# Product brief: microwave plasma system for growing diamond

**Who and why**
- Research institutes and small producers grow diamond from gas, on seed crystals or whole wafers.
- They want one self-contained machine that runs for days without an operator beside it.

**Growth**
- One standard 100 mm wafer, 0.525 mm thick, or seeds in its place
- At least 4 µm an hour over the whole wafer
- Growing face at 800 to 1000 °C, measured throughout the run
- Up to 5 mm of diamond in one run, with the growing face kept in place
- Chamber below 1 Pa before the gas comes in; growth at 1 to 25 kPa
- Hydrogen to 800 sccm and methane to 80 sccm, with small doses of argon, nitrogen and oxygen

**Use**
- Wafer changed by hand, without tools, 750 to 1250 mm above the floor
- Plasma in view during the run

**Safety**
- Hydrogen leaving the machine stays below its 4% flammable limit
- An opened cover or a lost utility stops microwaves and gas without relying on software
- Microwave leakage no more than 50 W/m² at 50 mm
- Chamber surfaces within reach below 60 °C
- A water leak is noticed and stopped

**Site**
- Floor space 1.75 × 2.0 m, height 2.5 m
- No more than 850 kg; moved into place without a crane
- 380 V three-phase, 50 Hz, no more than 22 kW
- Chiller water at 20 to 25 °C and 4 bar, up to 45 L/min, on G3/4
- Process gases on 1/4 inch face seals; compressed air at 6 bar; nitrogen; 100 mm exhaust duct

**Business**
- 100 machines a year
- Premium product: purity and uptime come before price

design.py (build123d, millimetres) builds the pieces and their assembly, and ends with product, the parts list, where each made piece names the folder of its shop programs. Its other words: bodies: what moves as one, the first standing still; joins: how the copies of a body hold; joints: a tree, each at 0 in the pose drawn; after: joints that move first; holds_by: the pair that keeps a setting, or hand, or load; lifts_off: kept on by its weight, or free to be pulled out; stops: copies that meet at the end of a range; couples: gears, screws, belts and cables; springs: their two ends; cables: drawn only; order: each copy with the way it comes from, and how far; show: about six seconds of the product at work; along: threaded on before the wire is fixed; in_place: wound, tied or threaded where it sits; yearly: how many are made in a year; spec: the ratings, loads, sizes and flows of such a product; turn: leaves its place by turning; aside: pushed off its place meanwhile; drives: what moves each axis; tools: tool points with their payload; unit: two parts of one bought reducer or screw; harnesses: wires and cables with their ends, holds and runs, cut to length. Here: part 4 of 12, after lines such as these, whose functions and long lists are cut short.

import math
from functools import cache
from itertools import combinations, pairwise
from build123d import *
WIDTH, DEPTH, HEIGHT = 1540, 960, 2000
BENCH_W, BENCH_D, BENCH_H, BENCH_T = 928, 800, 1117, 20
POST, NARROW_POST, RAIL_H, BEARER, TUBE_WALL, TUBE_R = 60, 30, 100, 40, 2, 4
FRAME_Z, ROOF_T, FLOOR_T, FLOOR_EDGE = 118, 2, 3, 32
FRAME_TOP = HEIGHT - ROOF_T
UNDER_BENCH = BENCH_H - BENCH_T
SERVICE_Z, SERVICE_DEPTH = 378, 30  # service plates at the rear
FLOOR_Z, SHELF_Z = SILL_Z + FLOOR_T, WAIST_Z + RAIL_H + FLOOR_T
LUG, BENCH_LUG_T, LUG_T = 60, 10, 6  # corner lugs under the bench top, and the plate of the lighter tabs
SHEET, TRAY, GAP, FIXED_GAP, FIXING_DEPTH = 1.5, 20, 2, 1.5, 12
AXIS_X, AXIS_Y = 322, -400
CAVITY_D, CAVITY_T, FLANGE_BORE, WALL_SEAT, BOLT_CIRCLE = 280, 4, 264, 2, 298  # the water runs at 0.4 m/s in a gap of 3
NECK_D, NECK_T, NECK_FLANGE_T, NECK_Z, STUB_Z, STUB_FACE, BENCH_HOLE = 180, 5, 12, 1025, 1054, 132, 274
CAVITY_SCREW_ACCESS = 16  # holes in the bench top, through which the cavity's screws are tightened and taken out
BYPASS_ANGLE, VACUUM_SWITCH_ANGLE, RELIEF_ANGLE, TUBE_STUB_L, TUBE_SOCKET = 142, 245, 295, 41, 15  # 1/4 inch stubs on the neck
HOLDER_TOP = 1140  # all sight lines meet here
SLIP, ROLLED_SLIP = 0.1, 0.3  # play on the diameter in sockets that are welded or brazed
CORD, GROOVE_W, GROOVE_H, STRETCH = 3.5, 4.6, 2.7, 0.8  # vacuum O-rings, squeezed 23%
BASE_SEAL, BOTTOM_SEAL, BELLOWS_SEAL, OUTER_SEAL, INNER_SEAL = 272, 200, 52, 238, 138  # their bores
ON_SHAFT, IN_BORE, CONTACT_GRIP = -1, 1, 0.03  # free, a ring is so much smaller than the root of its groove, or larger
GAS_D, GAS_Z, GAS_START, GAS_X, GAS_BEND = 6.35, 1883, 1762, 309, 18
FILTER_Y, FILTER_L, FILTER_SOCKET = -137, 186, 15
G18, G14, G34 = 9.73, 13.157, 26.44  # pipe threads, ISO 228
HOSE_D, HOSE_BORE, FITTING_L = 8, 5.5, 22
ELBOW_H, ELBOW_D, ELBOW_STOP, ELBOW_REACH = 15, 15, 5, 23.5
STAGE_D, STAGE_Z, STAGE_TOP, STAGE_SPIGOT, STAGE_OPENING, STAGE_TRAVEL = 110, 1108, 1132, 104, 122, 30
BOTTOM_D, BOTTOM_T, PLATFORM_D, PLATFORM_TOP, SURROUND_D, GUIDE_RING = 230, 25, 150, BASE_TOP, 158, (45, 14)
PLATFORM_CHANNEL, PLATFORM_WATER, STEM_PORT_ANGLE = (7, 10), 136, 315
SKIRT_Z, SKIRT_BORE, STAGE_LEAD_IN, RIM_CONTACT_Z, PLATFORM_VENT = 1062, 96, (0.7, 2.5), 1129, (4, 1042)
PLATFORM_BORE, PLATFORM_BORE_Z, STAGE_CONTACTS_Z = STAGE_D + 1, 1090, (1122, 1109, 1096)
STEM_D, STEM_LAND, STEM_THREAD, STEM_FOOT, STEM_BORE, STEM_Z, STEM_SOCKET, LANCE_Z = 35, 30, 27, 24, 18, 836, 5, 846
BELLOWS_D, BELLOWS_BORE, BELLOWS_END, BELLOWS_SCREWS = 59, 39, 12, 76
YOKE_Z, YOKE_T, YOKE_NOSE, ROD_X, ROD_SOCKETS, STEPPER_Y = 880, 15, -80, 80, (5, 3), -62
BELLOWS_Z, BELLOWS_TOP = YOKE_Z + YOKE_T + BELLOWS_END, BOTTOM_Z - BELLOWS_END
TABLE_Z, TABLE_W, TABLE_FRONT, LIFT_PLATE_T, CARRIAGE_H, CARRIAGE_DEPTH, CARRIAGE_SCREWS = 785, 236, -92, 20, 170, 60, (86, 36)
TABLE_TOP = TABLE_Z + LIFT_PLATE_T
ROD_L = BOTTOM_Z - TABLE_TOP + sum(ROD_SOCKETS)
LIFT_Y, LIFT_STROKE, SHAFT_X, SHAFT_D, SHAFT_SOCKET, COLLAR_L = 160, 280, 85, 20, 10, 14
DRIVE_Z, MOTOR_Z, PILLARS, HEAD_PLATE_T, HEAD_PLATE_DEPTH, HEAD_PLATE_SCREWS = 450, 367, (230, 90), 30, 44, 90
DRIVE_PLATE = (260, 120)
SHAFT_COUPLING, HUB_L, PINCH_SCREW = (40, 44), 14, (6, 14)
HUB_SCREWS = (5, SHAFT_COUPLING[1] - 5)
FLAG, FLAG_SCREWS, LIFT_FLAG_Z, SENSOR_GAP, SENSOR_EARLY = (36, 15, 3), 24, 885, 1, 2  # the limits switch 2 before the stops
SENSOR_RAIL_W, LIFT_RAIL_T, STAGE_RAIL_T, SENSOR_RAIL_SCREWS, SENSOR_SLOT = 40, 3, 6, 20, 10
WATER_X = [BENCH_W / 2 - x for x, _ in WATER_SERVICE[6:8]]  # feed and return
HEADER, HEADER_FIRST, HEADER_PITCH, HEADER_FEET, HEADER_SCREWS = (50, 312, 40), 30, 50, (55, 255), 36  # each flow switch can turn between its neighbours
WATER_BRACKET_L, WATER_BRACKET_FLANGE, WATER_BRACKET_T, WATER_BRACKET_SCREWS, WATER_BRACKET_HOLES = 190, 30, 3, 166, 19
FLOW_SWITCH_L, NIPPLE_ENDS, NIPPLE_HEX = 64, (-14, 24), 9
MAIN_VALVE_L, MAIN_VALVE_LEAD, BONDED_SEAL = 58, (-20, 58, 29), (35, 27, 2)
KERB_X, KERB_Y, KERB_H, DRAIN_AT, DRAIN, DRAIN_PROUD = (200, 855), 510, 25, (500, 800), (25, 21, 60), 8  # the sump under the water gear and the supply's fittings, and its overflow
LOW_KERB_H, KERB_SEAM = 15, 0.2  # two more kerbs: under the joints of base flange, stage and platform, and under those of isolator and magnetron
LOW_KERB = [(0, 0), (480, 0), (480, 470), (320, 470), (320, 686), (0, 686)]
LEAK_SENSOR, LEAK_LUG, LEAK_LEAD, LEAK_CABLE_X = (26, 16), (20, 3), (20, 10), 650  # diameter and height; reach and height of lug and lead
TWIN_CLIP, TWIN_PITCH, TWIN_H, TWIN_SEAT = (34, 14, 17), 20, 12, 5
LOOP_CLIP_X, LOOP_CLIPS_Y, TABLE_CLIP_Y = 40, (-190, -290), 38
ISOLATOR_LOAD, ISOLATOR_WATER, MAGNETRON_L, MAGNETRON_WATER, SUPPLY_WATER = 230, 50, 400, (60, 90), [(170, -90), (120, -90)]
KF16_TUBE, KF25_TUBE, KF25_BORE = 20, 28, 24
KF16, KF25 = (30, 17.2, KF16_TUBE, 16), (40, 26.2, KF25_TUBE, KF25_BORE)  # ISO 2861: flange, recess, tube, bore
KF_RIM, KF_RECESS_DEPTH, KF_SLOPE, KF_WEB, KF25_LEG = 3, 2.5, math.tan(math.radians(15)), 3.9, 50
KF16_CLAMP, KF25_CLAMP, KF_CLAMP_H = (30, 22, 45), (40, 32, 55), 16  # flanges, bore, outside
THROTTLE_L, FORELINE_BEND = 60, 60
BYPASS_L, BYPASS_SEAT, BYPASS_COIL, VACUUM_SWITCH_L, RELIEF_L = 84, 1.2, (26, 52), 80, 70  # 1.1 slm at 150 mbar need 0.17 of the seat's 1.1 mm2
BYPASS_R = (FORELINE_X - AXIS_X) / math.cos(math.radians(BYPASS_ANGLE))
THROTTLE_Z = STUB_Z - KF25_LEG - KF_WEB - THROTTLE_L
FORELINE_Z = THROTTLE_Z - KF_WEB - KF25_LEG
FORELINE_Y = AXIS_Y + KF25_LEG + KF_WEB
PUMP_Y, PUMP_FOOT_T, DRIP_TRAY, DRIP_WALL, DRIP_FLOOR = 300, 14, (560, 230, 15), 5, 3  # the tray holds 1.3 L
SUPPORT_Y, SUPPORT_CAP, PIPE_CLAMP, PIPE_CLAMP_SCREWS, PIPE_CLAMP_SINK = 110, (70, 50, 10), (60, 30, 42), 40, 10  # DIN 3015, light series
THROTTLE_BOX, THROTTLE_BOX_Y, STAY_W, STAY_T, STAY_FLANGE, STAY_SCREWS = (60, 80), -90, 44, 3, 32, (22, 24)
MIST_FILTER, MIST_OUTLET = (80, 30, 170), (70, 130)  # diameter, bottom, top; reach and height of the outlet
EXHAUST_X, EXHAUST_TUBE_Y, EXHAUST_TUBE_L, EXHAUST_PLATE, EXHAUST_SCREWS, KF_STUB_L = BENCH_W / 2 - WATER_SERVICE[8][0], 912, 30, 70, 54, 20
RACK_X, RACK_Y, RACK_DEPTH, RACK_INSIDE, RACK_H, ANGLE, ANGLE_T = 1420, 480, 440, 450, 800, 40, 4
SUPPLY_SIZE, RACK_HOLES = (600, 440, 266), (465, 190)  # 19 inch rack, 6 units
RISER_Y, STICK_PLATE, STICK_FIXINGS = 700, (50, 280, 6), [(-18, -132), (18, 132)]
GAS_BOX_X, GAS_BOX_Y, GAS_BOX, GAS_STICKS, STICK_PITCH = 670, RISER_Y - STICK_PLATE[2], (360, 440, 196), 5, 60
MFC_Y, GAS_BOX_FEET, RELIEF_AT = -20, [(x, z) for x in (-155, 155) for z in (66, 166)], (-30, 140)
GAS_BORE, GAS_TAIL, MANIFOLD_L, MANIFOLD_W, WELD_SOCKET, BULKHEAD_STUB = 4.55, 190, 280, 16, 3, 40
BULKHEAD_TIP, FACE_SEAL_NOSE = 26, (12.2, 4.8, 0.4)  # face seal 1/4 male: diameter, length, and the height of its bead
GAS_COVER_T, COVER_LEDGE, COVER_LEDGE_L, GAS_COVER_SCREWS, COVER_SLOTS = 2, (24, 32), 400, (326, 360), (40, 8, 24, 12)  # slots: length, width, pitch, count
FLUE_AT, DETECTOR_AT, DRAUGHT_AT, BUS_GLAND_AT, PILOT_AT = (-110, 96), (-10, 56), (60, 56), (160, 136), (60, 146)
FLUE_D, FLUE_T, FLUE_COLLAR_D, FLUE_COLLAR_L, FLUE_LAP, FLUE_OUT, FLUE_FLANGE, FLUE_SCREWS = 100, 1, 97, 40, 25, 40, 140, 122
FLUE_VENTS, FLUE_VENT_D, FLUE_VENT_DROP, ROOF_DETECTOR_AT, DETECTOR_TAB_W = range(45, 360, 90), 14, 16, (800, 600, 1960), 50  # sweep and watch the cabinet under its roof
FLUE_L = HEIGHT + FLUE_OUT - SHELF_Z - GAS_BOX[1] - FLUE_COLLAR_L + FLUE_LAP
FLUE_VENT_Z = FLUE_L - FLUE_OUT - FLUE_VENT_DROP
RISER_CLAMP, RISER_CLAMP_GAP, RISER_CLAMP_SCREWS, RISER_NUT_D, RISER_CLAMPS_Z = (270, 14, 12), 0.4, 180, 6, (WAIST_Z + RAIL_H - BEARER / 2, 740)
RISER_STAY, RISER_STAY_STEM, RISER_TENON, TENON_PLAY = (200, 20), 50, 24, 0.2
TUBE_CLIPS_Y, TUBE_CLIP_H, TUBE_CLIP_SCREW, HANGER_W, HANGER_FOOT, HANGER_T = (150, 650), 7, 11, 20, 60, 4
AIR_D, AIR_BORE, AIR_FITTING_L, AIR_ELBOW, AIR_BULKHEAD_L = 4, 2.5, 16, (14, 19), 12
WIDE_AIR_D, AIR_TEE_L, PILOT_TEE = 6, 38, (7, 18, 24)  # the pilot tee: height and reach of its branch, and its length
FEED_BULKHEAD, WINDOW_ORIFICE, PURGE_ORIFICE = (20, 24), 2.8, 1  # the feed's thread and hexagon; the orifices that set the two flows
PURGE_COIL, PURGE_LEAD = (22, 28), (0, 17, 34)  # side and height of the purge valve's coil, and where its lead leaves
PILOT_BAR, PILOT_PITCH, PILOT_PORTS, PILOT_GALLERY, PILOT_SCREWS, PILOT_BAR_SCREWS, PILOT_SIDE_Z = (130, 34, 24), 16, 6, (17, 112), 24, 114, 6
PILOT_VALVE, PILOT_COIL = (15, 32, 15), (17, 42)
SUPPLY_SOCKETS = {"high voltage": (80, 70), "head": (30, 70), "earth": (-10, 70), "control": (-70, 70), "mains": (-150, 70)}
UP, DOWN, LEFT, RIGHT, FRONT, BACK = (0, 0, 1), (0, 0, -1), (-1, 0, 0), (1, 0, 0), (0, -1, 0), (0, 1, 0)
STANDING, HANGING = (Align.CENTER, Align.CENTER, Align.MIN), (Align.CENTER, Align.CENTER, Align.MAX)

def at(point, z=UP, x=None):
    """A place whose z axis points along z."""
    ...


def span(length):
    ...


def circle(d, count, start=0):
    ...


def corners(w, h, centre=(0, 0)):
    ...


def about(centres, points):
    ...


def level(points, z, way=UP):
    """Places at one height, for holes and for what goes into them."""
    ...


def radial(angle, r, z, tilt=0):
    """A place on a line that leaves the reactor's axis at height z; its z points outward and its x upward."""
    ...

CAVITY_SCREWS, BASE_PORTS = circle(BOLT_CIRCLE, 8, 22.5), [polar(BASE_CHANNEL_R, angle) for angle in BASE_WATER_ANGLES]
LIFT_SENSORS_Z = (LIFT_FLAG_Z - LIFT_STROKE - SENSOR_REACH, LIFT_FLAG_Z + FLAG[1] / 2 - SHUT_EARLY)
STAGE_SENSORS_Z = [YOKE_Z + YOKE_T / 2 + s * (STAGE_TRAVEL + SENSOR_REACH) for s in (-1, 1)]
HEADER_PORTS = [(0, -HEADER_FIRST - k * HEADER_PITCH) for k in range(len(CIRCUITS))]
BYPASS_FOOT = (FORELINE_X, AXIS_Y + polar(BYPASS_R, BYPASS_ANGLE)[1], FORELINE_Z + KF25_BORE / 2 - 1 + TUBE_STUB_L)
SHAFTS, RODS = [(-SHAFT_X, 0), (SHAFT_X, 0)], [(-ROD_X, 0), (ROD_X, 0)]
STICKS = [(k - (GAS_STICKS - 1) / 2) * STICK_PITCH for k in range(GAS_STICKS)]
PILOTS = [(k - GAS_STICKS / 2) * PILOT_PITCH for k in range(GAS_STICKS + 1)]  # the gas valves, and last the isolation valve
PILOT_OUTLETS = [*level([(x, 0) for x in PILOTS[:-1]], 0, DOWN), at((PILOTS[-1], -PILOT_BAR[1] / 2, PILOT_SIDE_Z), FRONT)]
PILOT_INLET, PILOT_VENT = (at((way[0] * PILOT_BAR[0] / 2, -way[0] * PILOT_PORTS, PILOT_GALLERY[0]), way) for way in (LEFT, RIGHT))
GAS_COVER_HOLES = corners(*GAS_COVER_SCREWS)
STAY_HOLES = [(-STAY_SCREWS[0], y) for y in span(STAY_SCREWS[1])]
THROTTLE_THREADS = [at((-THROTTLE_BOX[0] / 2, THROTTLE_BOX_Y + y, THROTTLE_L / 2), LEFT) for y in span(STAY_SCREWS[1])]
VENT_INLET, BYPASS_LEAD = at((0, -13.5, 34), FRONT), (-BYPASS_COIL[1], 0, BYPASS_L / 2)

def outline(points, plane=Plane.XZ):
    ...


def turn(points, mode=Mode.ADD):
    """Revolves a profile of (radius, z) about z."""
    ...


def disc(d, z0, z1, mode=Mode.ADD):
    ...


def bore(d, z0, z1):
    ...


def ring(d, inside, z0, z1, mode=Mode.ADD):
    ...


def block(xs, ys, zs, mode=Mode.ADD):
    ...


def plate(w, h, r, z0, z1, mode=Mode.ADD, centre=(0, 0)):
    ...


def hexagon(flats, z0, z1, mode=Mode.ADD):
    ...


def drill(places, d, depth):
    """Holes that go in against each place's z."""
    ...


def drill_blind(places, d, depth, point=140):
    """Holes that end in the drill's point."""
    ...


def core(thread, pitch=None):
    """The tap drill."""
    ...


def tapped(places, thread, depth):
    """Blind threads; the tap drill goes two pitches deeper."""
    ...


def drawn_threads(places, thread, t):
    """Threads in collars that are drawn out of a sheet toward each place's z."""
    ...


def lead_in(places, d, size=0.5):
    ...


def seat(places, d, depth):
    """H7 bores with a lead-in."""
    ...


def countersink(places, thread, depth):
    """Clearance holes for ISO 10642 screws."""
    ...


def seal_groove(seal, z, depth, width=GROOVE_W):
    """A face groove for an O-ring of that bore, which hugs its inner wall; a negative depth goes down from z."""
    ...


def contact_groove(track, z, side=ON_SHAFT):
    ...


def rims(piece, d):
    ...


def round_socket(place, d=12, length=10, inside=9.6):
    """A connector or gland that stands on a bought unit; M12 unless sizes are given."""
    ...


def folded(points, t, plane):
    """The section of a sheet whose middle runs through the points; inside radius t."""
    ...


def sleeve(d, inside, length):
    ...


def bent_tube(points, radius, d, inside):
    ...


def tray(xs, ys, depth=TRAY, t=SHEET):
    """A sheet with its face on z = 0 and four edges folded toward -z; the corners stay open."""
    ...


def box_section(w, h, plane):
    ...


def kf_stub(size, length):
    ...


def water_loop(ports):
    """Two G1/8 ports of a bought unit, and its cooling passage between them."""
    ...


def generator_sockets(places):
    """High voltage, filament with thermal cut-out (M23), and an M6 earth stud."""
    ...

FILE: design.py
def make_platform():
    """Its top is the cavity's floor. The first contact ring in its bore shuts that floor round the stage from the top of the travel to 6 under the middle;
    as the stage sinks further, the next is already bearing, so that the gap beside it is never near a quarter wave deep."""
    foot, (w, h) = NECK_Z - WALL_SEAT, PLATFORM_CHANNEL
    top = PLATFORM_TOP - foot
    with BuildPart() as platform:
        ring(PLATFORM_D - SLIP, PLATFORM_BORE, 0, top)
        chamfer(rims(platform, PLATFORM_D - SLIP).sort_by(Axis.Z)[0], 0.4)
        ring(NECK_D - 2, PLATFORM_BORE, top - 12, top)
        chamfer(rims(platform, NECK_D - 2), 1)
        bore(SURROUND_D + 0.4, top - 2, top)
        bore(STAGE_OPENING, 0, PLATFORM_BORE_Z - foot)
        ring(PLATFORM_WATER + w, PLATFORM_WATER - w, 0, h, Mode.SUBTRACT)  # water; the bottom plate closes it
        drill(level(circle(167, 24), top), 5, 12)  # the gas leaves here; the holes are below cut-off
        contact_groove(NECK_D, RIM_CONTACT_Z - foot)
        for z in STAGE_CONTACTS_Z:
            contact_groove(STAGE_D, z - foot, IN_BORE)
        lead_in([at((0, 0, top - 2))], PLATFORM_BORE)
        drill([radial(a, PLATFORM_D / 2, PLATFORM_VENT[1] - foot) for a in (0, 90)], PLATFORM_VENT[0], 20)  # vent the room under the stage
    return platform.part


def make_surround():
    with BuildPart() as surround:
        ring(SURROUND_D, STAGE_OPENING, 0, HOLDER_TOP - PLATFORM_TOP + 2)
        fillet(surround.edges().group_by(Axis.Z)[-1], 2)  # no edge draws the plasma
        chamfer(surround.edges().group_by(Axis.Z)[0], 0.5)
    return surround.part


def make_guide_ring():
    d, h = GUIDE_RING
    with BuildPart() as guide:
        ring(d - 0.1, STEM_D + 0.2, 0, h)
        chamfer(guide.edges().filter_by(GeomType.CIRCLE), 0.5)
        drill(level(circle(STEM_D + 1, 3), h), 5, h)  # vents the bellows
    return guide.part


def make_bellows_flange():
    with BuildPart() as flange:
        ring(90, BELLOWS_BORE, 0, BELLOWS_END)
        chamfer(rims(flange, 90), 0.5)
        seal_groove(BELLOWS_SEAL, BELLOWS_END, -GROOVE_H)
        drill(level(circle(BELLOWS_SCREWS, 6, 30), BELLOWS_END), 5.5, BELLOWS_END)
    return flange.part


def make_bellows():
    return sleeve(BELLOWS_D, BELLOWS_BORE, BELLOWS_TOP - BELLOWS_Z)


def make_bellows_foot():
    with BuildPart() as foot:
        ring(62, STEM_LAND + 0.1, 0, BELLOWS_END)
        chamfer(foot.edges().filter_by(GeomType.CIRCLE), 0.5)
        bore(STEM_LAND + 2 * GROOVE_H, (BELLOWS_END - GROOVE_W) / 2, (BELLOWS_END + GROOVE_W) / 2)
    return foot.part


# Lifts

def make_stage_yoke():
    with BuildPart() as yoke:
        extrude(outline([(-110, 30), (110, 30), (110, -30), (20, YOKE_NOSE), (-20, YOKE_NOSE), (-110, -30)], Plane.XY), YOKE_T, dir=UP)
        fillet(yoke.edges().filter_by(Axis.Z), 8)
        bore(STEM_LAND + 0.5, 0, YOKE_T)
        seat(level(RODS, 0, DOWN), LINEAR_BALL_BUSH_D, YOKE_T)
        drill(level(about(RODS, BUSH_SCREWS), YOKE_T), 5, YOKE_T)  # M5
        drill(level([(0, STEPPER_Y)], YOKE_T), 10.5, YOKE_T)
        drill(level(about([(0, STEPPER_Y)], circle(STEPPER_SCREW_NP, 4)), YOKE_T), 3, YOKE_T)  # M3
        tapped([at((x, YOKE_NOSE, YOKE_T / 2), FRONT) for x in span(FLAG_SCREWS)], 3, 8)
    return yoke.part


def make_stage_rod():
    with BuildPart() as rod:
        disc(SHAFT_D - 0.02, 0, ROD_L)
        chamfer(rod.edges().filter_by(GeomType.CIRCLE), 1)
        turn([(0, ROD_L), (3, ROD_L), (3, ROD_L + 2.5), (4, ROD_L + 2.5), (4, ROD_L + 10), (3, ROD_L + 11), (0, ROD_L + 11)])  # M8 with its relief
        for ys in ((-10, -8.5), (8.5, 10)):
            block(span(SHAFT_D), ys, (ROD_L - 20, ROD_L - 8), Mode.SUBTRACT)  # spanner flats
        tapped([at((0, 0, 0), DOWN)], 8, 23)
    return rod.part


def make_lift_table():
    lift, back, t = [(0, LIFT_Y)], LIFT_Y + CARRIAGE_DEPTH / 2, LIFT_PLATE_T
    with BuildPart() as table:
        plate(TABLE_W, back - TABLE_FRONT, 12, 0, t, centre=(0, (back + TABLE_FRONT) / 2))
        bore(50, 0, t)  # the stage's water hose
        seat(level(RODS, t), SHAFT_D, ROD_SOCKETS[0])
        drill(level(RODS + about(lift, corners(*CARRIAGE_SCREWS)), t), 9, t)
        seat(level([(0, STEPPER_Y)], 0, DOWN), STEPPER_SCREW_PILOT + 0.1, t)
        drill(level(corners(STEPPER_SCREW_P, STEPPER_SCREW_P, (0, STEPPER_Y)), t), 3.4, t)
        drill(level(corners(STEPPER_SCREW_P, STEPPER_SCREW_P, (0, STEPPER_Y)), t), 6.5, 3.5)
        seat(level(about(lift, SHAFTS), 0, DOWN), LINEAR_BALL_BUSH_D, t)
        seat(level(lift, 0, DOWN), BALL_SCREW_ND + 0.1, t)
        tapped(level(about(about(lift, SHAFTS), BUSH_SCREWS) + about(lift, circle(BALL_SCREW_PCD, 4, 45)), 0, DOWN), 5, 13)
        tapped([at((x, TABLE_FRONT, t / 2), FRONT) for x in span(SENSOR_RAIL_SCREWS)], 5, 11)
        tapped([at((-TABLE_W / 2, TABLE_CLIP_Y, t / 2), LEFT)], 4, 9)
    return table.part


def make_lift_carriage():
    """Its bushes lie 164 apart: the drive's 1400 N at the plate put 680 N on each."""
    with BuildPart() as carriage:
        plate(230, CARRIAGE_DEPTH, 6, 0, CARRIAGE_H)
        drill(level([(0, 0), *SHAFTS], CARRIAGE_H), 30, CARRIAGE_H)
        seat(level(SHAFTS, CARRIAGE_H) + level(SHAFTS, 0, DOWN), LINEAR_BALL_BUSH_D, 36)  # the table's bushes locate it
        tapped(level(about(SHAFTS, BUSH_SCREWS), CARRIAGE_H), 5, 13)
        tapped(level(corners(*CARRIAGE_SCREWS), 0, DOWN), 8, 18)
        tapped([at((x, CARRIAGE_DEPTH / 2, LIFT_FLAG_Z - TABLE_TOP), BACK) for x in span(FLAG_SCREWS)], 3, 8)
    return carriage.part


def make_lift_shaft():
    with BuildPart() as shaft:
        disc(SHAFT_D - 0.02, 0, UNDER_BENCH - 5 - SHAFT_Z)
        chamfer(shaft.edges().filter_by(GeomType.CIRCLE), 1)
        tapped([at((0, 0, 0), DOWN)], 8, 18)
    return shaft.part


def make_drive_plate():
    t = LIFT_PLATE_T
    with BuildPart() as base:
        plate(*DRIVE_PLATE, 10, 0, t)
        seat([at((0, 0, 0), DOWN)], SCREW_SUPPORT_FIXED_PILOT, t)
        seat(level(SHAFTS, t), SHAFT_D, SHAFT_SOCKET)
        drill(level(SHAFTS + corners(*PILLARS), t), 9, t)
        drill(level(circle(SERVO_MOTOR_BOLTS, 4, 45), t), 5.5, t)
        tapped(level(circle(SCREW_SUPPORT_FIXED_PX, 4, 45), 0, DOWN), 4, 12)
        tapped([at((x, DRIVE_PLATE[1] / 2, t / 2), BACK) for x in span(SENSOR_RAIL_SCREWS)], 5, 11)
    return base.part


def make_motor_seat():
    h = DRIVE_Z - MOTOR_Z
    with BuildPart() as body:
        plate(70, 70, 5, 0, h)
        seat([at((0, 0, 0), DOWN)], SERVO_MOTOR_N + 0.05, h)
        bore(56, 6, h)
        with BuildSketch(Plane((0, 0, 38), BACK, RIGHT)):  # windows to the coupling's screws
            RectangleRounded(36, 46, 6.5)
        extrude(amount=35, both=True, mode=Mode.SUBTRACT)
        tapped(level(circle(SERVO_MOTOR_BOLTS, 4, 45), h) + level(circle(SERVO_MOTOR_BOLTS, 4, 45), 0, DOWN), 5, 14)
    return body.part


def pinch(z, slit):
    """A slit toward +y, and the holes for an M4 screw across it."""
    block(span(1.5), (0, 25), (z - slit / 2, z + slit / 2), Mode.SUBTRACT)
    side = [at((25, PINCH_SCREW[1], z), RIGHT)]
    drill(side, 7.5, 25 - PINCH_SCREW[0])
    drill(side, 4.5, 25)
    drill(side, 4, 50)


def make_lift_coupling():
    d, length = SHAFT_COUPLING
    with BuildPart() as coupling:
        ring(d, BALL_SCREW_B, 0, length)
        for z in range(HUB_L, length - HUB_L + 1, 4):
            ring(d, 26, z - 1, z + 1, Mode.SUBTRACT)  # between the bellows' waves
        bore(24, HUB_L - 1, length - HUB_L + 1)
        bore(SERVO_MOTOR_D, 0, HUB_L)
        block(span(SERVO_MOTOR_F), (0, 9.3), (0, HUB_L), Mode.SUBTRACT)  # keyway, DIN 6885
        for z in HUB_SCREWS:
            pinch(z, 10)
    return coupling.part


def make_lift_pillar():
    h = DRIVE_Z - FLOOR_Z
    with BuildPart() as pillar:
        disc(25, 0, h)
        chamfer(rims(pillar, 25), 0.5)
        tapped([at((0, 0, 0), DOWN), at((0, 0, h))], 8, 20)
    return pillar.part


def make_head_plate():
    with BuildPart() as head:
        plate(220, HEAD_PLATE_DEPTH, 8, 0, HEAD_PLATE_T)
        seat(level(SHAFTS, 0, DOWN), SHAFT_D, HEAD_PLATE_T)
        seat([at((0, 0, 0), DOWN)], 26, 14)  # floating bearing 6000
        bore(22, 0, HEAD_PLATE_T)
        drill(level([(x, 0) for x in span(HEAD_PLATE_SCREWS)], HEAD_PLATE_T), 9, HEAD_PLATE_T)
        drill(level(about([(0, -LIFT_Y)], CAVITY_SCREWS[1:3]), HEAD_PLATE_T), CAVITY_SCREW_ACCESS + 2, HEAD_PLATE_T)  # notches for two of the cavity's screws
    return head.part


def make_sensor_flag():
    with BuildPart() as flag:
        plate(*FLAG[:2], 2, 0, FLAG[2])
        drill(level([(x, 0) for x in span(FLAG_SCREWS)], FLAG[2]), 3.4, FLAG[2])
    return flag.part


def sensor_holes(foot, heights, t):
    """A rail's two screw holes at the height foot, which is its y = 0, and a slot to set each sensor in."""
    drill(level([(x, 0) for x in span(SENSOR_RAIL_SCREWS)], t), 5.5, t)
    with BuildSketch() as slots:
        with Locations(*[(0, z - foot) for z in heights]):
            SlotCenterToCenter(SENSOR_SLOT, INDUCTIVE_SENSOR_D + 0.5, rotation=90)
    extrude(slots.sketch, t, mode=Mode.SUBTRACT)


def make_lift_sensor_rail():
    foot, t, half = DRIVE_Z + LIFT_PLATE_T / 2, LIFT_RAIL_T, SENSOR_RAIL_W / 2 + 2.5 * LIFT_RAIL_T
    with BuildPart() as upright:
        section = folded([(-half, 20), (-half, t / 2), (half, t / 2), (half, 20)], t, Plane.XZ.offset(LIFT_PLATE_T / 2))
        extrude(section, LIFT_FLAG_Z - DRIVE_Z + 30, dir=BACK)
        sensor_holes(foot, LIFT_SENSORS_Z, t)
    return upright.part


def make_stage_sensor_rail():
    foot, length = TABLE_Z + LIFT_PLATE_T / 2, YOKE_Z + YOKE_T + STAGE_TRAVEL - TABLE_Z + 18
    with BuildPart() as upright:
        plate(SENSOR_RAIL_W, length, 4, 0, STAGE_RAIL_T, centre=(0, (length - LIFT_PLATE_T) / 2))
        sensor_holes(foot, STAGE_SENSORS_Z, STAGE_RAIL_T)
    return upright.part


def make_stop_collar():
    with BuildPart() as collar:
        ring(40, SHAFT_D - 0.02, 0, COLLAR_L)
        pinch(COLLAR_L / 2, COLLAR_L)
    return collar.part


# Water

def make_water_manifold():
    """Its origin is the mouth of the G3/4 main, which runs toward -y."""
    w, length, h = HEADER
    with BuildPart() as manifold:
        block(span(w), (-length, 0), span(h))
        drill_blind([at((0, 0, 0), BACK)], core(G34), length - 22, 118)
        drill([at((0, 0, 0), BACK)], G34, 18)
        drill(level(HEADER_PORTS, h / 2), G14, h / 2)
        drill([at((0, -length, 0), FRONT)], THERMOCOUPLE_TD, 22)  # M10 x 1
        tapped(level([(x, -y) for x in span(HEADER_SCREWS) for y in HEADER_FEET], -h / 2, DOWN), 5, 11)
    return manifold.part


def make_manifold_bracket():
    """A Z along x; its origin lies in the web, on the floor."""
    t, flange, top = WATER_BRACKET_T, WATER_BRACKET_FLANGE, BULKHEAD_Z - HEADER[2] / 2 - FLOOR_Z
    with BuildPart() as bracket:
        extrude(folded([(-flange, t / 2), (0, t / 2), (0, top - t / 2), (flange, top - t / 2)], t, Plane.YZ), WATER_BRACKET_L / 2, both=True)
        drill(level([(x, -WATER_BRACKET_HOLES) for x in span(WATER_BRACKET_SCREWS)], t), 6.6, t)
        drill(level([(middle + x, WATER_BRACKET_HOLES) for middle in span(WATER_X[0] - WATER_X[1]) for x in span(HEADER_SCREWS)], top), 5.5, t)
    return bracket.part


def make_water_nipple():  # G3/4 at both ends
    with BuildPart() as nipple:
        disc(G34, *NIPPLE_ENDS)
        chamfer(rims(nipple, G34), 1.2)
        hexagon(32, 0, NIPPLE_HEX)
        bore(19, *NIPPLE_ENDS)
    return nipple.part


def main_valve_body():
    """G3/4: male toward -z, female toward +z; drawn open."""
    disc(G34, NIPPLE_ENDS[0], 0)
    disc(34, 0, MAIN_VALVE_L)
    for z in (0, MAIN_VALVE_L - 10):
        hexagon(36, z, z + 10)


def main_valve_bores():
    bore(19, NIPPLE_ENDS[0], MAIN_VALVE_L)
    bore(G34, MAIN_VALVE_L - 16, MAIN_VALVE_L)


def make_water_stop_valve():
    """Its coil stands toward +y."""
    x, y, z = MAIN_VALVE_LEAD
    with BuildPart() as valve:
        main_valve_body()
        block(span(44), (0, 30), (11, MAIN_VALVE_L - 11))
        with Locations(at((0, 30, z), BACK)):
            Cylinder(16, 42, align=STANDING)
        with Locations(at((0, y, z), LEFT)):
            Cylinder(4, -x, align=STANDING)
        main_valve_bores()
    return valve.part


def make_water_check_valve():
    with BuildPart() as valve:
        main_valve_body()
        main_valve_bores()
    return valve.part


def make_bonded_seal():
    return sleeve(*BONDED_SEAL)


def make_kerb():
    """Seam-welded to floor and service plate, it makes a sump of 7 L round the leak sensor; its origin lies at its front left corner."""
    with BuildPart() as kerb:
        extrude(folded(kerb_way(), FLOOR_T, Plane.XZ), KERB_H, dir=FRONT)
    return kerb.part


def kerb_way():
    w, depth = KERB_X[1] - KERB_X[0], DEPTH - SERVICE_DEPTH - KERB_Y
    return [(0, depth), (0, 0), (w, 0), (w, depth)]


def make_low_kerb():
    """Seam-welded to its deck and shut by a weld, it gathers what drips round a leak sensor, which 0.3 L reach."""
    with BuildPart() as kerb:
        extrude(folded(closed_way(LOW_KERB), FLOOR_T, Plane.XZ), LOW_KERB_H, dir=FRONT)
    return kerb.part


def closed_way(points):
    """From the middle of the first side once round."""
    x, y = (points[0][0] + points[1][0]) / 2, points[0][1]
    return [(x, y), *points[1:], points[0], (x - KERB_SEAM, y)]


def make_drain_pipe():  # takes a 25 mm hose under the floor
    return sleeve(*DRAIN)


def straight_fitting(thread, flats):
    with BuildPart() as fitting:
        disc(thread, -6, 0)
        hexagon(flats, 0, FITTING_L - 2.5)
        disc(12, 0, FITTING_L)  # release collar
        bore(6, -6, FITTING_L)
        bore(HOSE_D, FITTING_L - ELBOW_REACH + ELBOW_STOP, FITTING_L)
    return fitting.part


def make_flow_switch():
    """The water runs down along z; the M12 socket looks toward +x."""
    with BuildPart() as switch:
        disc(G14, -9, 0)
        hexagon(19, 0, FLOW_SWITCH_L)
        plate(24, 24, 3, 8, FLOW_SWITCH_L - 10)
        plate(18, 24, 3, 12, FLOW_SWITCH_L - 14, centre=(17, 0))
        round_socket(at((26, 0, FLOW_SWITCH_L / 2), RIGHT))
        bore(8, -9, FLOW_SWITCH_L)
        bore(G14, FLOW_SWITCH_L - 9, FLOW_SWITCH_L)
    return switch.part


def make_hose_clip():
    """Two hoses snap in from above and run along y."""
    with BuildPart() as clip:
        plate(*TWIN_CLIP[:2], 2, 0, TWIN_CLIP[2])
        with Locations(*[(x, 0, TWIN_H) for x in span(TWIN_PITCH)]):
            Cylinder(HOSE_D / 2, TWIN_CLIP[1], rotation=(90, 0, 0), mode=Mode.SUBTRACT)
            Box(HOSE_D - 2, TWIN_CLIP[1], HOSE_D, align=STANDING, mode=Mode.SUBTRACT)
        bore(4.5, 0, TWIN_SEAT)
        bore(8, TWIN_SEAT, TWIN_CLIP[2])
    return clip.part


def grommet_sleeve(inside):
    with BuildPart() as grommet:
        turn([(inside / 2, -BENCH_T), (6, -BENCH_T), (6, 0), (8, 0), (7, 2), (inside / 2, 2)])
    return grommet.part


def make_leak_sensor():
    """It looks at the floor across a 1 mm gap, which water fills; its lead leaves toward -y."""
    (d, h), (reach, lug) = LEAK_SENSOR, LEAK_LUG
    with BuildPart() as sensor:
        disc(d, 0, h)
        fillet(sensor.edges().sort_by(Axis.Z)[-1], 3)
        plate(12, reach + 6, 3, 0, lug, centre=(0, reach / 2 + 3))
        block(span(d), span(d / 2), (0, 1), Mode.SUBTRACT)
        with Locations(at((0, 0, LEAK_LEAD[1]), FRONT)):
            Cylinder(3, LEAK_LEAD[0], align=STANDING)
        drill(level([(0, reach)], lug), 4.5, lug)
    return sensor.part


# Vacuum line

def clamp_half(size):
    """Half of a KF clamp: the hinge lies at -x, and the fork for the swing bolt at +x."""
    flange, inside, outside = (d / 2 for d in size)
    flank = [(r, 4.97 + (flange - r) * math.tan(math.radians(15))) for r in (inside, flange + 1)]
    with BuildPart() as half:
        Cylinder(outside, KF_CLAMP_H)
        block((0, outside + 14), (0, 9), span(KF_CLAMP_H))
        split(bisect_by=Plane((0, 1, 0), RIGHT, BACK))
        with Locations((-outside - 6, 0)):
            Cylinder(5.5, KF_CLAMP_H / 2, align=STANDING)
        block((-outside - 6, 0), (1, 5), (0, KF_CLAMP_H / 2))
        block((outside + 5.3, outside + 14), (0, 9), span(5.4), Mode.SUBTRACT)
        bore(2 * inside, *span(KF_CLAMP_H))
        turn(flank + [(r, -z) for r, z in flank[::-1]], Mode.SUBTRACT)
    return half.part


def clamp_bolt(size):
    x = size[2] / 2 + 8
    with BuildPart() as bolt:
        for y, d, length in ((-6, 5, 38), (11, 10, 4), (-13, 11, 8)):  # shank, eye, wing nut
            with Locations(at((x, y, 0), FRONT)):
                Cylinder(d / 2, length)
        block((x - 1.5, x + 1.5), (-23, -13), span(26))
    return bolt.part


def make_throttle_valve():
    with BuildPart() as valve:
        with Locations(at((0, 0, 0), DOWN), at((0, 0, THROTTLE_L))):
            add(kf_stub(KF25, THROTTLE_L / 2))
        plate(48, 48, 6, 16, THROTTLE_L - 16)
        block(span(20), (-50, -24), (20, THROTTLE_L - 20))
        plate(*THROTTLE_BOX, 6, 2, THROTTLE_L - 2, centre=(0, THROTTLE_BOX_Y))  # stepper and controller
        drill(THROTTLE_THREADS, 5, 10)
        round_socket(at((0, THROTTLE_BOX_Y - THROTTLE_BOX[1] / 2, THROTTLE_L / 2), FRONT))
        bore(KF25_BORE, 0, THROTTLE_L)
        with Locations(at((0, 0, THROTTLE_L / 2), RIGHT)):
            Cylinder(KF25_BORE / 2 + 0.3, 1.5)  # the vane, open
    return valve.part


def make_vent_valve():
    with BuildPart() as valve:
        with Locations(at((0, 0, 0), DOWN)):
            add(kf_stub(KF16, 24))
        hexagon(27, 24, 44)
        plate(30, 36, 4, 44, 78)
        round_socket(Pos(0, 0, 78), 8, 8, 6)  # M8
        drill([VENT_INLET], 5, 6)  # M5, for nitrogen
        drill([VENT_INLET], AIR_BORE, 13.5)
    return valve.part


def compression_end():
    """A 1/4 inch tube fitting whose mouth lies on z = 0."""
    hexagon(14.3, 0, 13)
    disc(11, 13, 24)


def make_bypass_valve():
    """Along z; its coil stands toward -x. It holds the growth pressure while throttle and isolation valve are shut."""
    middle = BYPASS_L / 2
    with BuildPart() as valve:
        compression_end()
        mirror(about=Plane.XY.offset(middle))
        block(span(24), span(28), (24, BYPASS_L - 24))
        with Locations(at((0, 0, middle), LEFT)):
            Cylinder(BYPASS_COIL[0] / 2, BYPASS_COIL[1], align=STANDING)
        mouths = [at((0, 0, 0), DOWN), at((0, 0, BYPASS_L))]
        drill(mouths, GAS_D, TUBE_SOCKET)
        drill(mouths, GAS_BORE, middle - 1)
        bore(BYPASS_SEAT, 0, BYPASS_L)
    return valve.part


def make_bypass_tube():
    return bent_tube(bypass_way(), GAS_BEND, GAS_D, GAS_BORE)


def bypass_way():
    run = BYPASS_R - STUB_FACE - BYPASS_L + 2 * TUBE_SOCKET
    return [(0, 0, 0), (run, 0, 0), (run, 0, BYPASS_FOOT[2] - STUB_Z)]


def make_vacuum_switch():
    with BuildPart() as switch:
        compression_end()
        disc(30, 24, VACUUM_SWITCH_L)
        chamfer(rims(switch, 30), 2)
        round_socket(Pos(0, 0, VACUUM_SWITCH_L))
        bore(GAS_D, 0, TUBE_SOCKET)
        bore(GAS_BORE, 0, 30)
    return switch.part


def make_relief_valve():
    """Drawn shut; a 6 mm hose leaves at +z."""
    with BuildPart() as valve:
        compression_end()
        hexagon(17, 24, RELIEF_L - 18)
        disc(12, 24, RELIEF_L)
        bore(GAS_D, 0, TUBE_SOCKET)
        bore(WIDE_AIR_D, RELIEF_L - 16, RELIEF_L)
        drill([at((0, 0, 0), DOWN), at((0, 0, RELIEF_L))], GAS_BORE, RELIEF_L / 2 - 1)
    return valve.part


def make_foreline():
    with BuildPart() as pipe:
        add(bent_tube(foreline_way(), FORELINE_BEND, KF25_TUBE, KF25_BORE))
        drill([at((0, BYPASS_FOOT[1] - FORELINE_Y, KF25_TUBE / 2))], 6.5, KF25_TUBE / 2)  # the bypass's stub
    return pipe.part


def foreline_way():
    run, drop = PUMP_Y - FORELINE_Y, FORELINE_Z - HOSE_TOP - KF_WEB
    return [(0, KF_STUB_L, 0), (0, run, 0), (0, run, KF_STUB_L - drop)]


def make_foreline_flange():  # KF25 flange
    return kf_stub(KF25, KF_STUB_L)


def make_foreline_post():
    with BuildPart() as tube:
        extrude(box_section(BEARER, BEARER, Plane.XY), FORELINE_Z - PIPE_CLAMP[2] / 2 - SUPPORT_CAP[2] - FLOOR_Z)
        drill([at((0, BEARER / 2, BEARER), BACK)], 6, TUBE_WALL)  # vent for welding
    return tube.part


def make_post_cap():
    with BuildPart() as cap:
        plate(*SUPPORT_CAP[:2], 5, 0, SUPPORT_CAP[2])
        drill(level([(x, 0) for x in span(PIPE_CLAMP_SCREWS)], SUPPORT_CAP[2]), 6, SUPPORT_CAP[2])  # M6
    return cap.part


def make_pipe_clamp():
    """One half; the pipe runs along y."""
    with BuildPart() as half:
        plate(*PIPE_CLAMP[:2], 4, 0.5, PIPE_CLAMP[2] / 2)
        Cylinder(KF25_TUBE / 2, PIPE_CLAMP[1], rotation=(90, 0, 0), mode=Mode.SUBTRACT)
        drill(level([(x, 0) for x in span(PIPE_CLAMP_SCREWS)], PIPE_CLAMP[2]), 6.6, PIPE_CLAMP[2])
        drill(level([(x, 0) for x in span(PIPE_CLAMP_SCREWS)], PIPE_CLAMP[2] / 2), 11, PIPE_CLAMP_SINK)
    return half.part


def make_throttle_stay():
    """An angle under the bench top that carries the throttle valve and keeps it from turning in its clamps."""
    t, drop = STAY_T, UNDER_BENCH - THROTTLE_Z - THROTTLE_L / 2
    with BuildPart() as stay:
        extrude(folded([(-STAY_FLANGE, -t / 2), (-t / 2, -t / 2), (-t / 2, -drop - 14)], t, Plane.XZ), STAY_W / 2, both=True)
        drill(level(STAY_HOLES, 0) + [at((0, y, -drop), RIGHT) for _, y in STAY_HOLES], 6, t)
    return stay.part


def make_mist_filter():
    """Its origin is the inlet's face; the outlet looks toward +y."""
    d, bottom, top = MIST_FILTER
    outlet = at((0, *MIST_OUTLET), BACK)
    with BuildPart() as housing:
        disc(d, bottom, top)
        fillet(rims(housing, d), 6)
        disc(d + 8, bottom + 40, bottom + 50)  # the band that holds the bowl
        with Locations(at((0, 0, 0), DOWN), outlet):
            add(kf_stub(KF25, bottom + 4))
        bore(d - 6, bottom + 4, top - 4)
        drill([at((0, 0, 0), DOWN), outlet], KF25_BORE, bottom + 10)
    return housing.part


def make_exhaust_pipe():
    return bent_tube(exhaust_way(), FORELINE_BEND, KF25_TUBE, KF25_BORE)


def exhaust_way():
    x, y, z = EXHAUST_ENDS[1].position - EXHAUST_ENDS[0].position
    return [(0, KF_STUB_L, 0), (0, y / 2, 0), (x, y / 2, z), (x, y - KF_STUB_L, z)]


def make_exhaust_tube():
    return sleeve(KF25_TUBE, KF25_BORE, EXHAUST_TUBE_L)


def make_exhaust_plate():
    with BuildPart() as flange:
        plate(EXHAUST_PLATE, EXHAUST_PLATE, 8, 0, FLOOR_T)
        bore(KF25_TUBE + ROLLED_SLIP, 0, FLOOR_T)
        drill(level(corners(EXHAUST_SCREWS, EXHAUST_SCREWS), FLOOR_T), 6.6, FLOOR_T)
    return flange.part


def make_drip_tray():
    """In one piece; the pump's buffers stand on the floor in four dry wells."""
    (w, depth, h), feet = DRIP_TRAY, corners(ROTARY_VANE_PUMP_FX, ROTARY_VANE_PUMP_FY)
    with BuildPart() as pan:
        plate(w, depth, 10 + DRIP_WALL, 0, h)
        plate(w - 2 * DRIP_WALL, depth - 2 * DRIP_WALL, 10, DRIP_FLOOR, h, Mode.SUBTRACT)
        with Locations(*feet):
            Cylinder(DRIP_WELL / 2 + DRIP_WALL, h, align=STANDING)
        drill(level(feet, h), DRIP_WELL, h)
    return pan.part


# High-voltage supply and its rack

def angle_section(plane):
    return outline([(0, 0), (ANGLE, 0), (ANGLE, ANGLE_T), (ANGLE_T, ANGLE_T), (ANGLE_T, ANGLE), (0, ANGLE)], plane)


def make_rack_post():  # 19 inch rack, M6 on four turns; the runners carry the weight
    with BuildPart() as upright:
        extrude(angle_section(Plane.XY), RACK_H / 2, both=True)
        drill([at((0, (RACK_HOLES[0] - RACK_INSIDE) / 2, z), LEFT) for z in span(RACK_HOLES[1])], 6, ANGLE_T)
    return upright.part


def make_rack_runner():
    with BuildPart() as runner:
        extrude(angle_section(Plane.YZ), RACK_DEPTH / 2, both=True)
    return runner.part

def make_high_voltage_supply():
    """The back of its front plate lies on z = 0."""
    depth, w, h = SUPPLY_SIZE
    with BuildPart() as supply:
        block(span(w), span(h), (-depth, 0))
        plate(482.6, h, 2, 0, 3)
        drill(level(corners(*RACK_HOLES), 3), 7, 3)
        with Locations((-70, 0, 3)), GridLocations(14, 0, 14, 1):
            Box(7, 190, 4, mode=Mode.SUBTRACT)
        plate(110, 50, 3, 3, 6, centre=(110, 60))
        for x in span(400):  # handles
            block((x - 5, x + 5), span(130), (3, 38))
            block((x - 5, x + 5), span(110), (3, 28), Mode.SUBTRACT)
        water_loop(level(SUPPLY_WATER, -depth, DOWN))
        rear = {name: at((*point, -depth), DOWN) for name, point in SUPPLY_SOCKETS.items()}
        generator_sockets(rear)
        round_socket(rear["mains"], 32, 25, 18)
        with Locations(rear["control"]):
            Box(39, 12.5, 6, align=STANDING)  # D-sub 15
    return supply.part


# Gas box

def make_gas_box():
    """Its back lies on z = 0 and it opens toward -z."""
    (w, h, depth), tubes = GAS_BOX, -SHEET - STICK_PLATE[2] - STICK_AXIS
    with BuildPart() as box:
        tray(span(w), span(h), depth)
        drawn_threads(level([(-x, y) for x, y in about(STICK_MIDDLES, STICK_FIXINGS)], 0), 4, SHEET)
        drill([at((RELIEF_AT[0], -h / 2, -RELIEF_AT[1]), FRONT)], 12.5, SHEET)
        drill([at((x, -h / 2, -z), FRONT) for x, z in GAS_BOX_FEET], 7, SHEET)
        drill([at((x, -h / 2, tubes), FRONT) for x in STICKS] + [at((-w / 2, MANIFOLD_Y, tubes), LEFT)], 8, SHEET)
        outlets, screws = about([PILOT_AT], [(x, 0) for x in PILOTS[:-1]]), about([PILOT_AT], [(x, 0) for x in span(PILOT_BAR_SCREWS)])
        for points, d in (([FLUE_AT], FLUE_COLLAR_D - 5), ([DETECTOR_AT], 20.5), ([DRAUGHT_AT, BUS_GLAND_AT], 12.5), (outlets, 11), (screws, 4.5)):
            drill([at((x, h / 2, -y), BACK) for x, y in points], d, SHEET)
    return box.part


def make_stick_plate():
    """Carries inlet valve, flow controller and outlet valve. Two face seals and two screws, all reached from the cover's side, free it."""
    w, length, t = STICK_PLATE
    with BuildPart() as carrier:
        plate(w, length, 4, -t, 0)
        countersink(level(MFC_SCREWS, -t, DOWN), 4, t)  # MFC foot
        countersink(level(GAS_VALVE_SCREWS, -t, DOWN), 5, t)
        drill(level(STICK_FIXINGS, 0), 5, t)
    return carrier.part


def make_gas_manifold():
    """Along x; the valves' glands come in from -y, and the mixed gas leaves at +x."""
    with BuildPart() as manifold:
        Box(MANIFOLD_L, MANIFOLD_W, MANIFOLD_W)
        inlets, outlet = [at((x, -MANIFOLD_W / 2, 0), FRONT) for x in STICKS], [at((MANIFOLD_L / 2, 0, 0), RIGHT)]
        drill_blind(outlet, 5, MANIFOLD_L - 15, 118)
        drill(inlets, 4.5, MANIFOLD_W / 2)
        drill(inlets + outlet, 6.4, WELD_SOCKET)
    return manifold.part


def make_gas_tail():
    return sleeve(GAS_D, GAS_BORE, GAS_TAIL)


def make_gas_riser():
    return bent_tube(gas_riser_way(), GAS_BEND, GAS_D, GAS_BORE)


def gas_riser_way():
    return [(0, 0, TAIL_Z - BULKHEAD_Z), (0, 0, 0), (0, DEPTH - SERVICE_DEPTH - BULKHEAD_STUB - STICK_Y, 0)]


def make_mixed_gas_tube():
    return bent_tube(mixed_gas_way(), GAS_BEND, GAS_D, GAS_BORE)


def mixed_gas_way():
    start, end = (MANIFOLD_OUTLET * Pos(0, 0, GAS_TAIL)).position, (GAS_LINE * Pos(0, 0, FILTER_L - FILTER_SOCKET)).position
    x = GAS_X + (GAS_X - AXIS_X) * STICK_Y / -AXIS_Y
    return [point - start for point in (start, Vector(x, STICK_Y, start.Z), Vector(x, STICK_Y, GAS_Z), end)]


def make_gas_bulkhead():
    """A male 1/4 face seal toward +z and a weld stub toward -z; the plate's inner face lies on z = 0."""
    tip, (nose, long, bead) = BULKHEAD_TIP, FACE_SEAL_NOSE
    with BuildPart() as bulkhead:
        hexagon(FACE_SEAL_GLAND_AF, -8, 0)
        turn([(0, -BULKHEAD_STUB), (GAS_D / 2, -BULKHEAD_STUB), (GAS_D / 2, 0), (FACE_SEAL_GLAND_D / 2, 0), (FACE_SEAL_GLAND_D / 2, tip - long),
              (nose / 2, tip - long), (nose / 2, tip - bead), (4.6, tip - bead), (FACE_SEAL_GLAND_BEAD / 2, tip), (3.3, tip - bead), (0, tip - bead)])
        bore(FACE_SEAL_GLAND_BORE, -BULKHEAD_STUB, tip)
    return bulkhead.part


def make_cover_ledge():
    """An angle along y; the cover lies on z = 0 and the box's side on x = 0."""
    t = GAS_COVER_T
    with BuildPart() as ledge:
        extrude(folded([(-COVER_LEDGE[0], -t / 2), (-t / 2, -t / 2), (-t / 2, -COVER_LEDGE[1])], t, Plane.XZ), COVER_LEDGE_L / 2, both=True)
        drawn_threads(level([(x + SHEET - GAS_BOX[0] / 2, y) for x, y in GAS_COVER_HOLES if x > 0], -t, DOWN), 4, t)
    return ledge.part


def make_gas_box_cover():
    """The exhaust draws air in through the slots and up past every face seal."""
    length, wide, pitch, count = COVER_SLOTS
    with BuildPart() as cover:
        plate(GAS_BOX[0], GAS_BOX[1] - 1, 3, 0, GAS_COVER_T)
        drill(level(GAS_COVER_HOLES, GAS_COVER_T), 5, GAS_COVER_T)
        with BuildSketch():
            with Locations((0, length - GAS_BOX[1] / 2)), GridLocations(pitch, 0, count, 1):
                SlotOverall(length, wide, rotation=90)
        extrude(amount=GAS_COVER_T, mode=Mode.SUBTRACT)
    return cover.part


def make_flue_collar():
    return sleeve(FLUE_COLLAR_D, FLUE_COLLAR_D - 2 * FLUE_T, FLUE_COLLAR_L)


def make_flue():  # takes a 100 mm exhaust hose above the roof
    with BuildPart() as flue:
        ring(FLUE_D, FLUE_D - 2 * FLUE_T, 0, FLUE_L)
        drill([radial(a, FLUE_D / 2, FLUE_VENT_Z) for a in FLUE_VENTS], FLUE_VENT_D, 5)
    return flue.part


def make_flue_flange():
    with BuildPart() as flange:
        ring(FLUE_FLANGE, FLUE_D + ROLLED_SLIP, 0, GAS_COVER_T)
        drill(level(circle(FLUE_SCREWS, 3, 90), GAS_COVER_T), 5, GAS_COVER_T)
    return flange.part


def make_hydrogen_detector():
    """Its sintered head hangs in the box, where hydrogen gathers."""
    with BuildPart() as detector:
        disc(20, -30, 0)
        disc(44, 0, 40)
        fillet(rims(detector, 44).sort_by(Axis.Z)[-1], 4)
        round_socket(Pos(0, 0, 40))
    return detector.part


def make_detector_tab():
    """It hangs from the roof; its origin lies on the detector's axis."""
    with BuildPart() as tab:
        block(span(DETECTOR_TAB_W), (-DETECTOR_TAB_W / 2, FRAME_TOP - ROOF_DETECTOR_AT[2]), (-HANGER_T, 0))
        fillet(tab.edges().filter_by(Axis.Z).group_by(Axis.Y)[0], 6)
        bore(20.5, -HANGER_T, 0)
    return tab.part


def make_draught_switch():
    with BuildPart() as switch:
        ring(12, 4, -12, 0)
        turn([(0, 0), (12, 0), (12, 8), (29, 10), (29, 24), (20, 28), (20, 40), (0, 40)])
        round_socket(Pos(0, 0, 40))
    return switch.part


def make_riser_clamp():
    """One half; the tubes run along z, in the plane y = 0."""
    length, thick, high = RISER_CLAMP
    with BuildPart() as half:
        block(span(length), (RISER_CLAMP_GAP / 2, RISER_CLAMP_GAP / 2 + thick), span(high))
        drill(level([(x, 0) for x in STICKS], high / 2), GAS_D, high)
        drill([at((x, 0, 0), FRONT) for x in span(RISER_CLAMP_SCREWS)], 4.5, 2 * thick)
    return half.part


def make_riser_nut():  # a thin-head rivet nut, as set flush in the bearer's wall
    with BuildPart() as nut:
        ring(RISER_NUT_D, 4, -8, 0)
    return nut.part


def make_riser_stay():
    """A T that carries the risers' lower clamp; its tenon stands in the floor, and its origin lies between the clamp's screws."""
    (w, h), floor = RISER_STAY, FLOOR_Z - RISER_CLAMPS_Z[1]
    half = [(RISER_TENON / 2, floor - FLOOR_T), (RISER_TENON / 2, floor), (RISER_STAY_STEM / 2, floor), (RISER_STAY_STEM / 2, -2 * h), (w / 2, -h / 2), (w / 2, h / 2)]
    with BuildPart() as stay:
        extrude(outline(half + [(-x, y) for x, y in half[::-1]], Plane.XY), LUG_T, dir=DOWN)
        fillet(stay.edges().filter_by(Axis.Z).filter_by_position(Axis.Y, -h, h), 4)
        drill(level([(x, 0) for x in span(RISER_CLAMP_SCREWS)], 0), 4, LUG_T)  # M4
    return stay.part


def make_tube_hanger():
    """It hangs from the roof; its origin lies on the clip's screw."""
    half = [(HANGER_W / 2, -HANGER_W), (HANGER_W / 2, HANGER_W), (HANGER_FOOT / 2, FRAME_TOP - GAS_Z - TUBE_CLIP_SCREW)]
    with BuildPart() as hanger:
        extrude(outline(half + [(-x, y) for x, y in half[::-1]], Plane.XY), HANGER_T, dir=DOWN)
        fillet(hanger.edges().filter_by(Axis.Z).group_by(Axis.Y)[0], 4)
        bore(4, -HANGER_T, 0)  # M4
    return hanger.part


def make_tube_clip():
    """The tube runs along x."""
    with BuildPart() as clip:
        plate(14, 12, 2, 0, TUBE_CLIP_H + 4)
        plate(14, 16, 2, 0, 4, centre=(0, TUBE_CLIP_SCREW - 3))
        with Locations((0, 0, TUBE_CLIP_H)):
            Cylinder(GAS_D / 2, 14, rotation=(0, 90, 0), mode=Mode.SUBTRACT)
            Box(14, GAS_D - 1.5, GAS_D, align=STANDING, mode=Mode.SUBTRACT)
        drill(level([(0, TUBE_CLIP_SCREW)], 4), 4.5, 4)
    return clip.part


# Pilot air

def make_pilot_manifold():
    """It stands on the gas box, so that no solenoid is inside. Under each valve lie air, outlet and vent."""
    length, w, h = PILOT_BAR
    with BuildPart() as manifold:
        block(span(length), span(w), (0, h))
        drill_blind([PILOT_INLET, PILOT_VENT], core(5), PILOT_GALLERY[1], 118)
        drill([PILOT_INLET, PILOT_VENT], 5, 6)
        drill(level([(x, y) for x in PILOTS for y in span(2 * PILOT_PORTS)], h), 2.5, h - PILOT_GALLERY[0])
        drill(level([(x, 0) for x in PILOTS], h), 2.5, h - PILOT_SIDE_Z)
        tapped(PILOT_OUTLETS[:-1], 5, 6)
        drill(PILOT_OUTLETS[-1:], 5, 6)
        drill_blind(PILOT_OUTLETS[-1:], core(5), w / 2 + 2)
        tapped(level([(x, y) for x in PILOTS for y in span(PILOT_SCREWS)], h), 3, 7)
        tapped(level([(x, 0) for x in span(PILOT_BAR_SCREWS)], 0, DOWN), 4, 8)
    return manifold.part


def make_pilot_valve():
    w, length, h = PILOT_VALVE
    with BuildPart() as valve:
        plate(w, length, 1, 0, h)
        plate(w, PILOT_COIL[0], 2, h, PILOT_COIL[1])
        drill(level([(0, y) for y in span(PILOT_SCREWS)], h), 3.2, h)
        drill(level([(0, k * PILOT_PORTS) for k in (-1, 0, 1)], 0, DOWN), 2, 4)
    return valve.part


def make_pilot_fitting():
    with BuildPart() as fitting:
        disc(5, -4, 0)
        hexagon(8, 0, AIR_FITTING_L - 2)
        disc(7.5, 0, AIR_FITTING_L)  # release collar
        bore(AIR_BORE, -4, AIR_FITTING_L)
        bore(AIR_D, 3, AIR_FITTING_L)
    return fitting.part


def make_pilot_tee():
    """One hose comes in along z, and one goes on along +x."""
    high, reach, length = PILOT_TEE
    with BuildPart() as tee:
        disc(5, -4, 0)
        disc(9, 0, length)
        with Locations(at((0, 0, high), RIGHT)):
            Cylinder(4, reach, align=STANDING)
        bore(AIR_BORE, -4, length)
        drill([at((reach, 0, high), RIGHT)], AIR_BORE - 0.5, reach)
        drill([at((reach, 0, high), RIGHT), at((0, 0, length))], AIR_D, 13)
    return tee.part


def make_silencer():
    with BuildPart() as silencer:
        disc(5, -4, 0)
        hexagon(8, 0, 3)
        turn([(0, 3), (3.5, 3), (2.5, 13), (0, 13)])
        bore(AIR_BORE, -4, 10)
    return silencer.part


def air_elbow(d, orifice=5):
    """The hose leaves along +x."""
    high, reach = AIR_ELBOW
    with BuildPart() as elbow:
        disc(G18, -6, 0)
        hexagon(13, 0, 5)
        disc(11, 5, high + 6)
        with Locations(at((0, 0, high), RIGHT)):
            Cylinder(5, reach, align=STANDING)
        bore(orifice, -6, 0)
        bore(5, -4, high + 3)
        drill([at((reach, 0, high), RIGHT)], AIR_D, reach)
        drill([at((reach, 0, high), RIGHT)], d, reach - 4)
    return elbow.part


def make_purge_valve():
    """It is screwed into the pump's ballast port; the hose comes from +x, and the lead leaves toward +y. Drawn open."""
    side, high = PURGE_COIL
    with BuildPart() as valve:
        add(air_elbow(AIR_D, PURGE_ORIFICE))
        with Locations((0, 0, PURGE_LEAD[2])):
            Box(side, side, high)
        with Locations(at(PURGE_LEAD, BACK)):
            Cylinder(4, PURGE_LEAD[1], align=HANGING)
    return valve.part
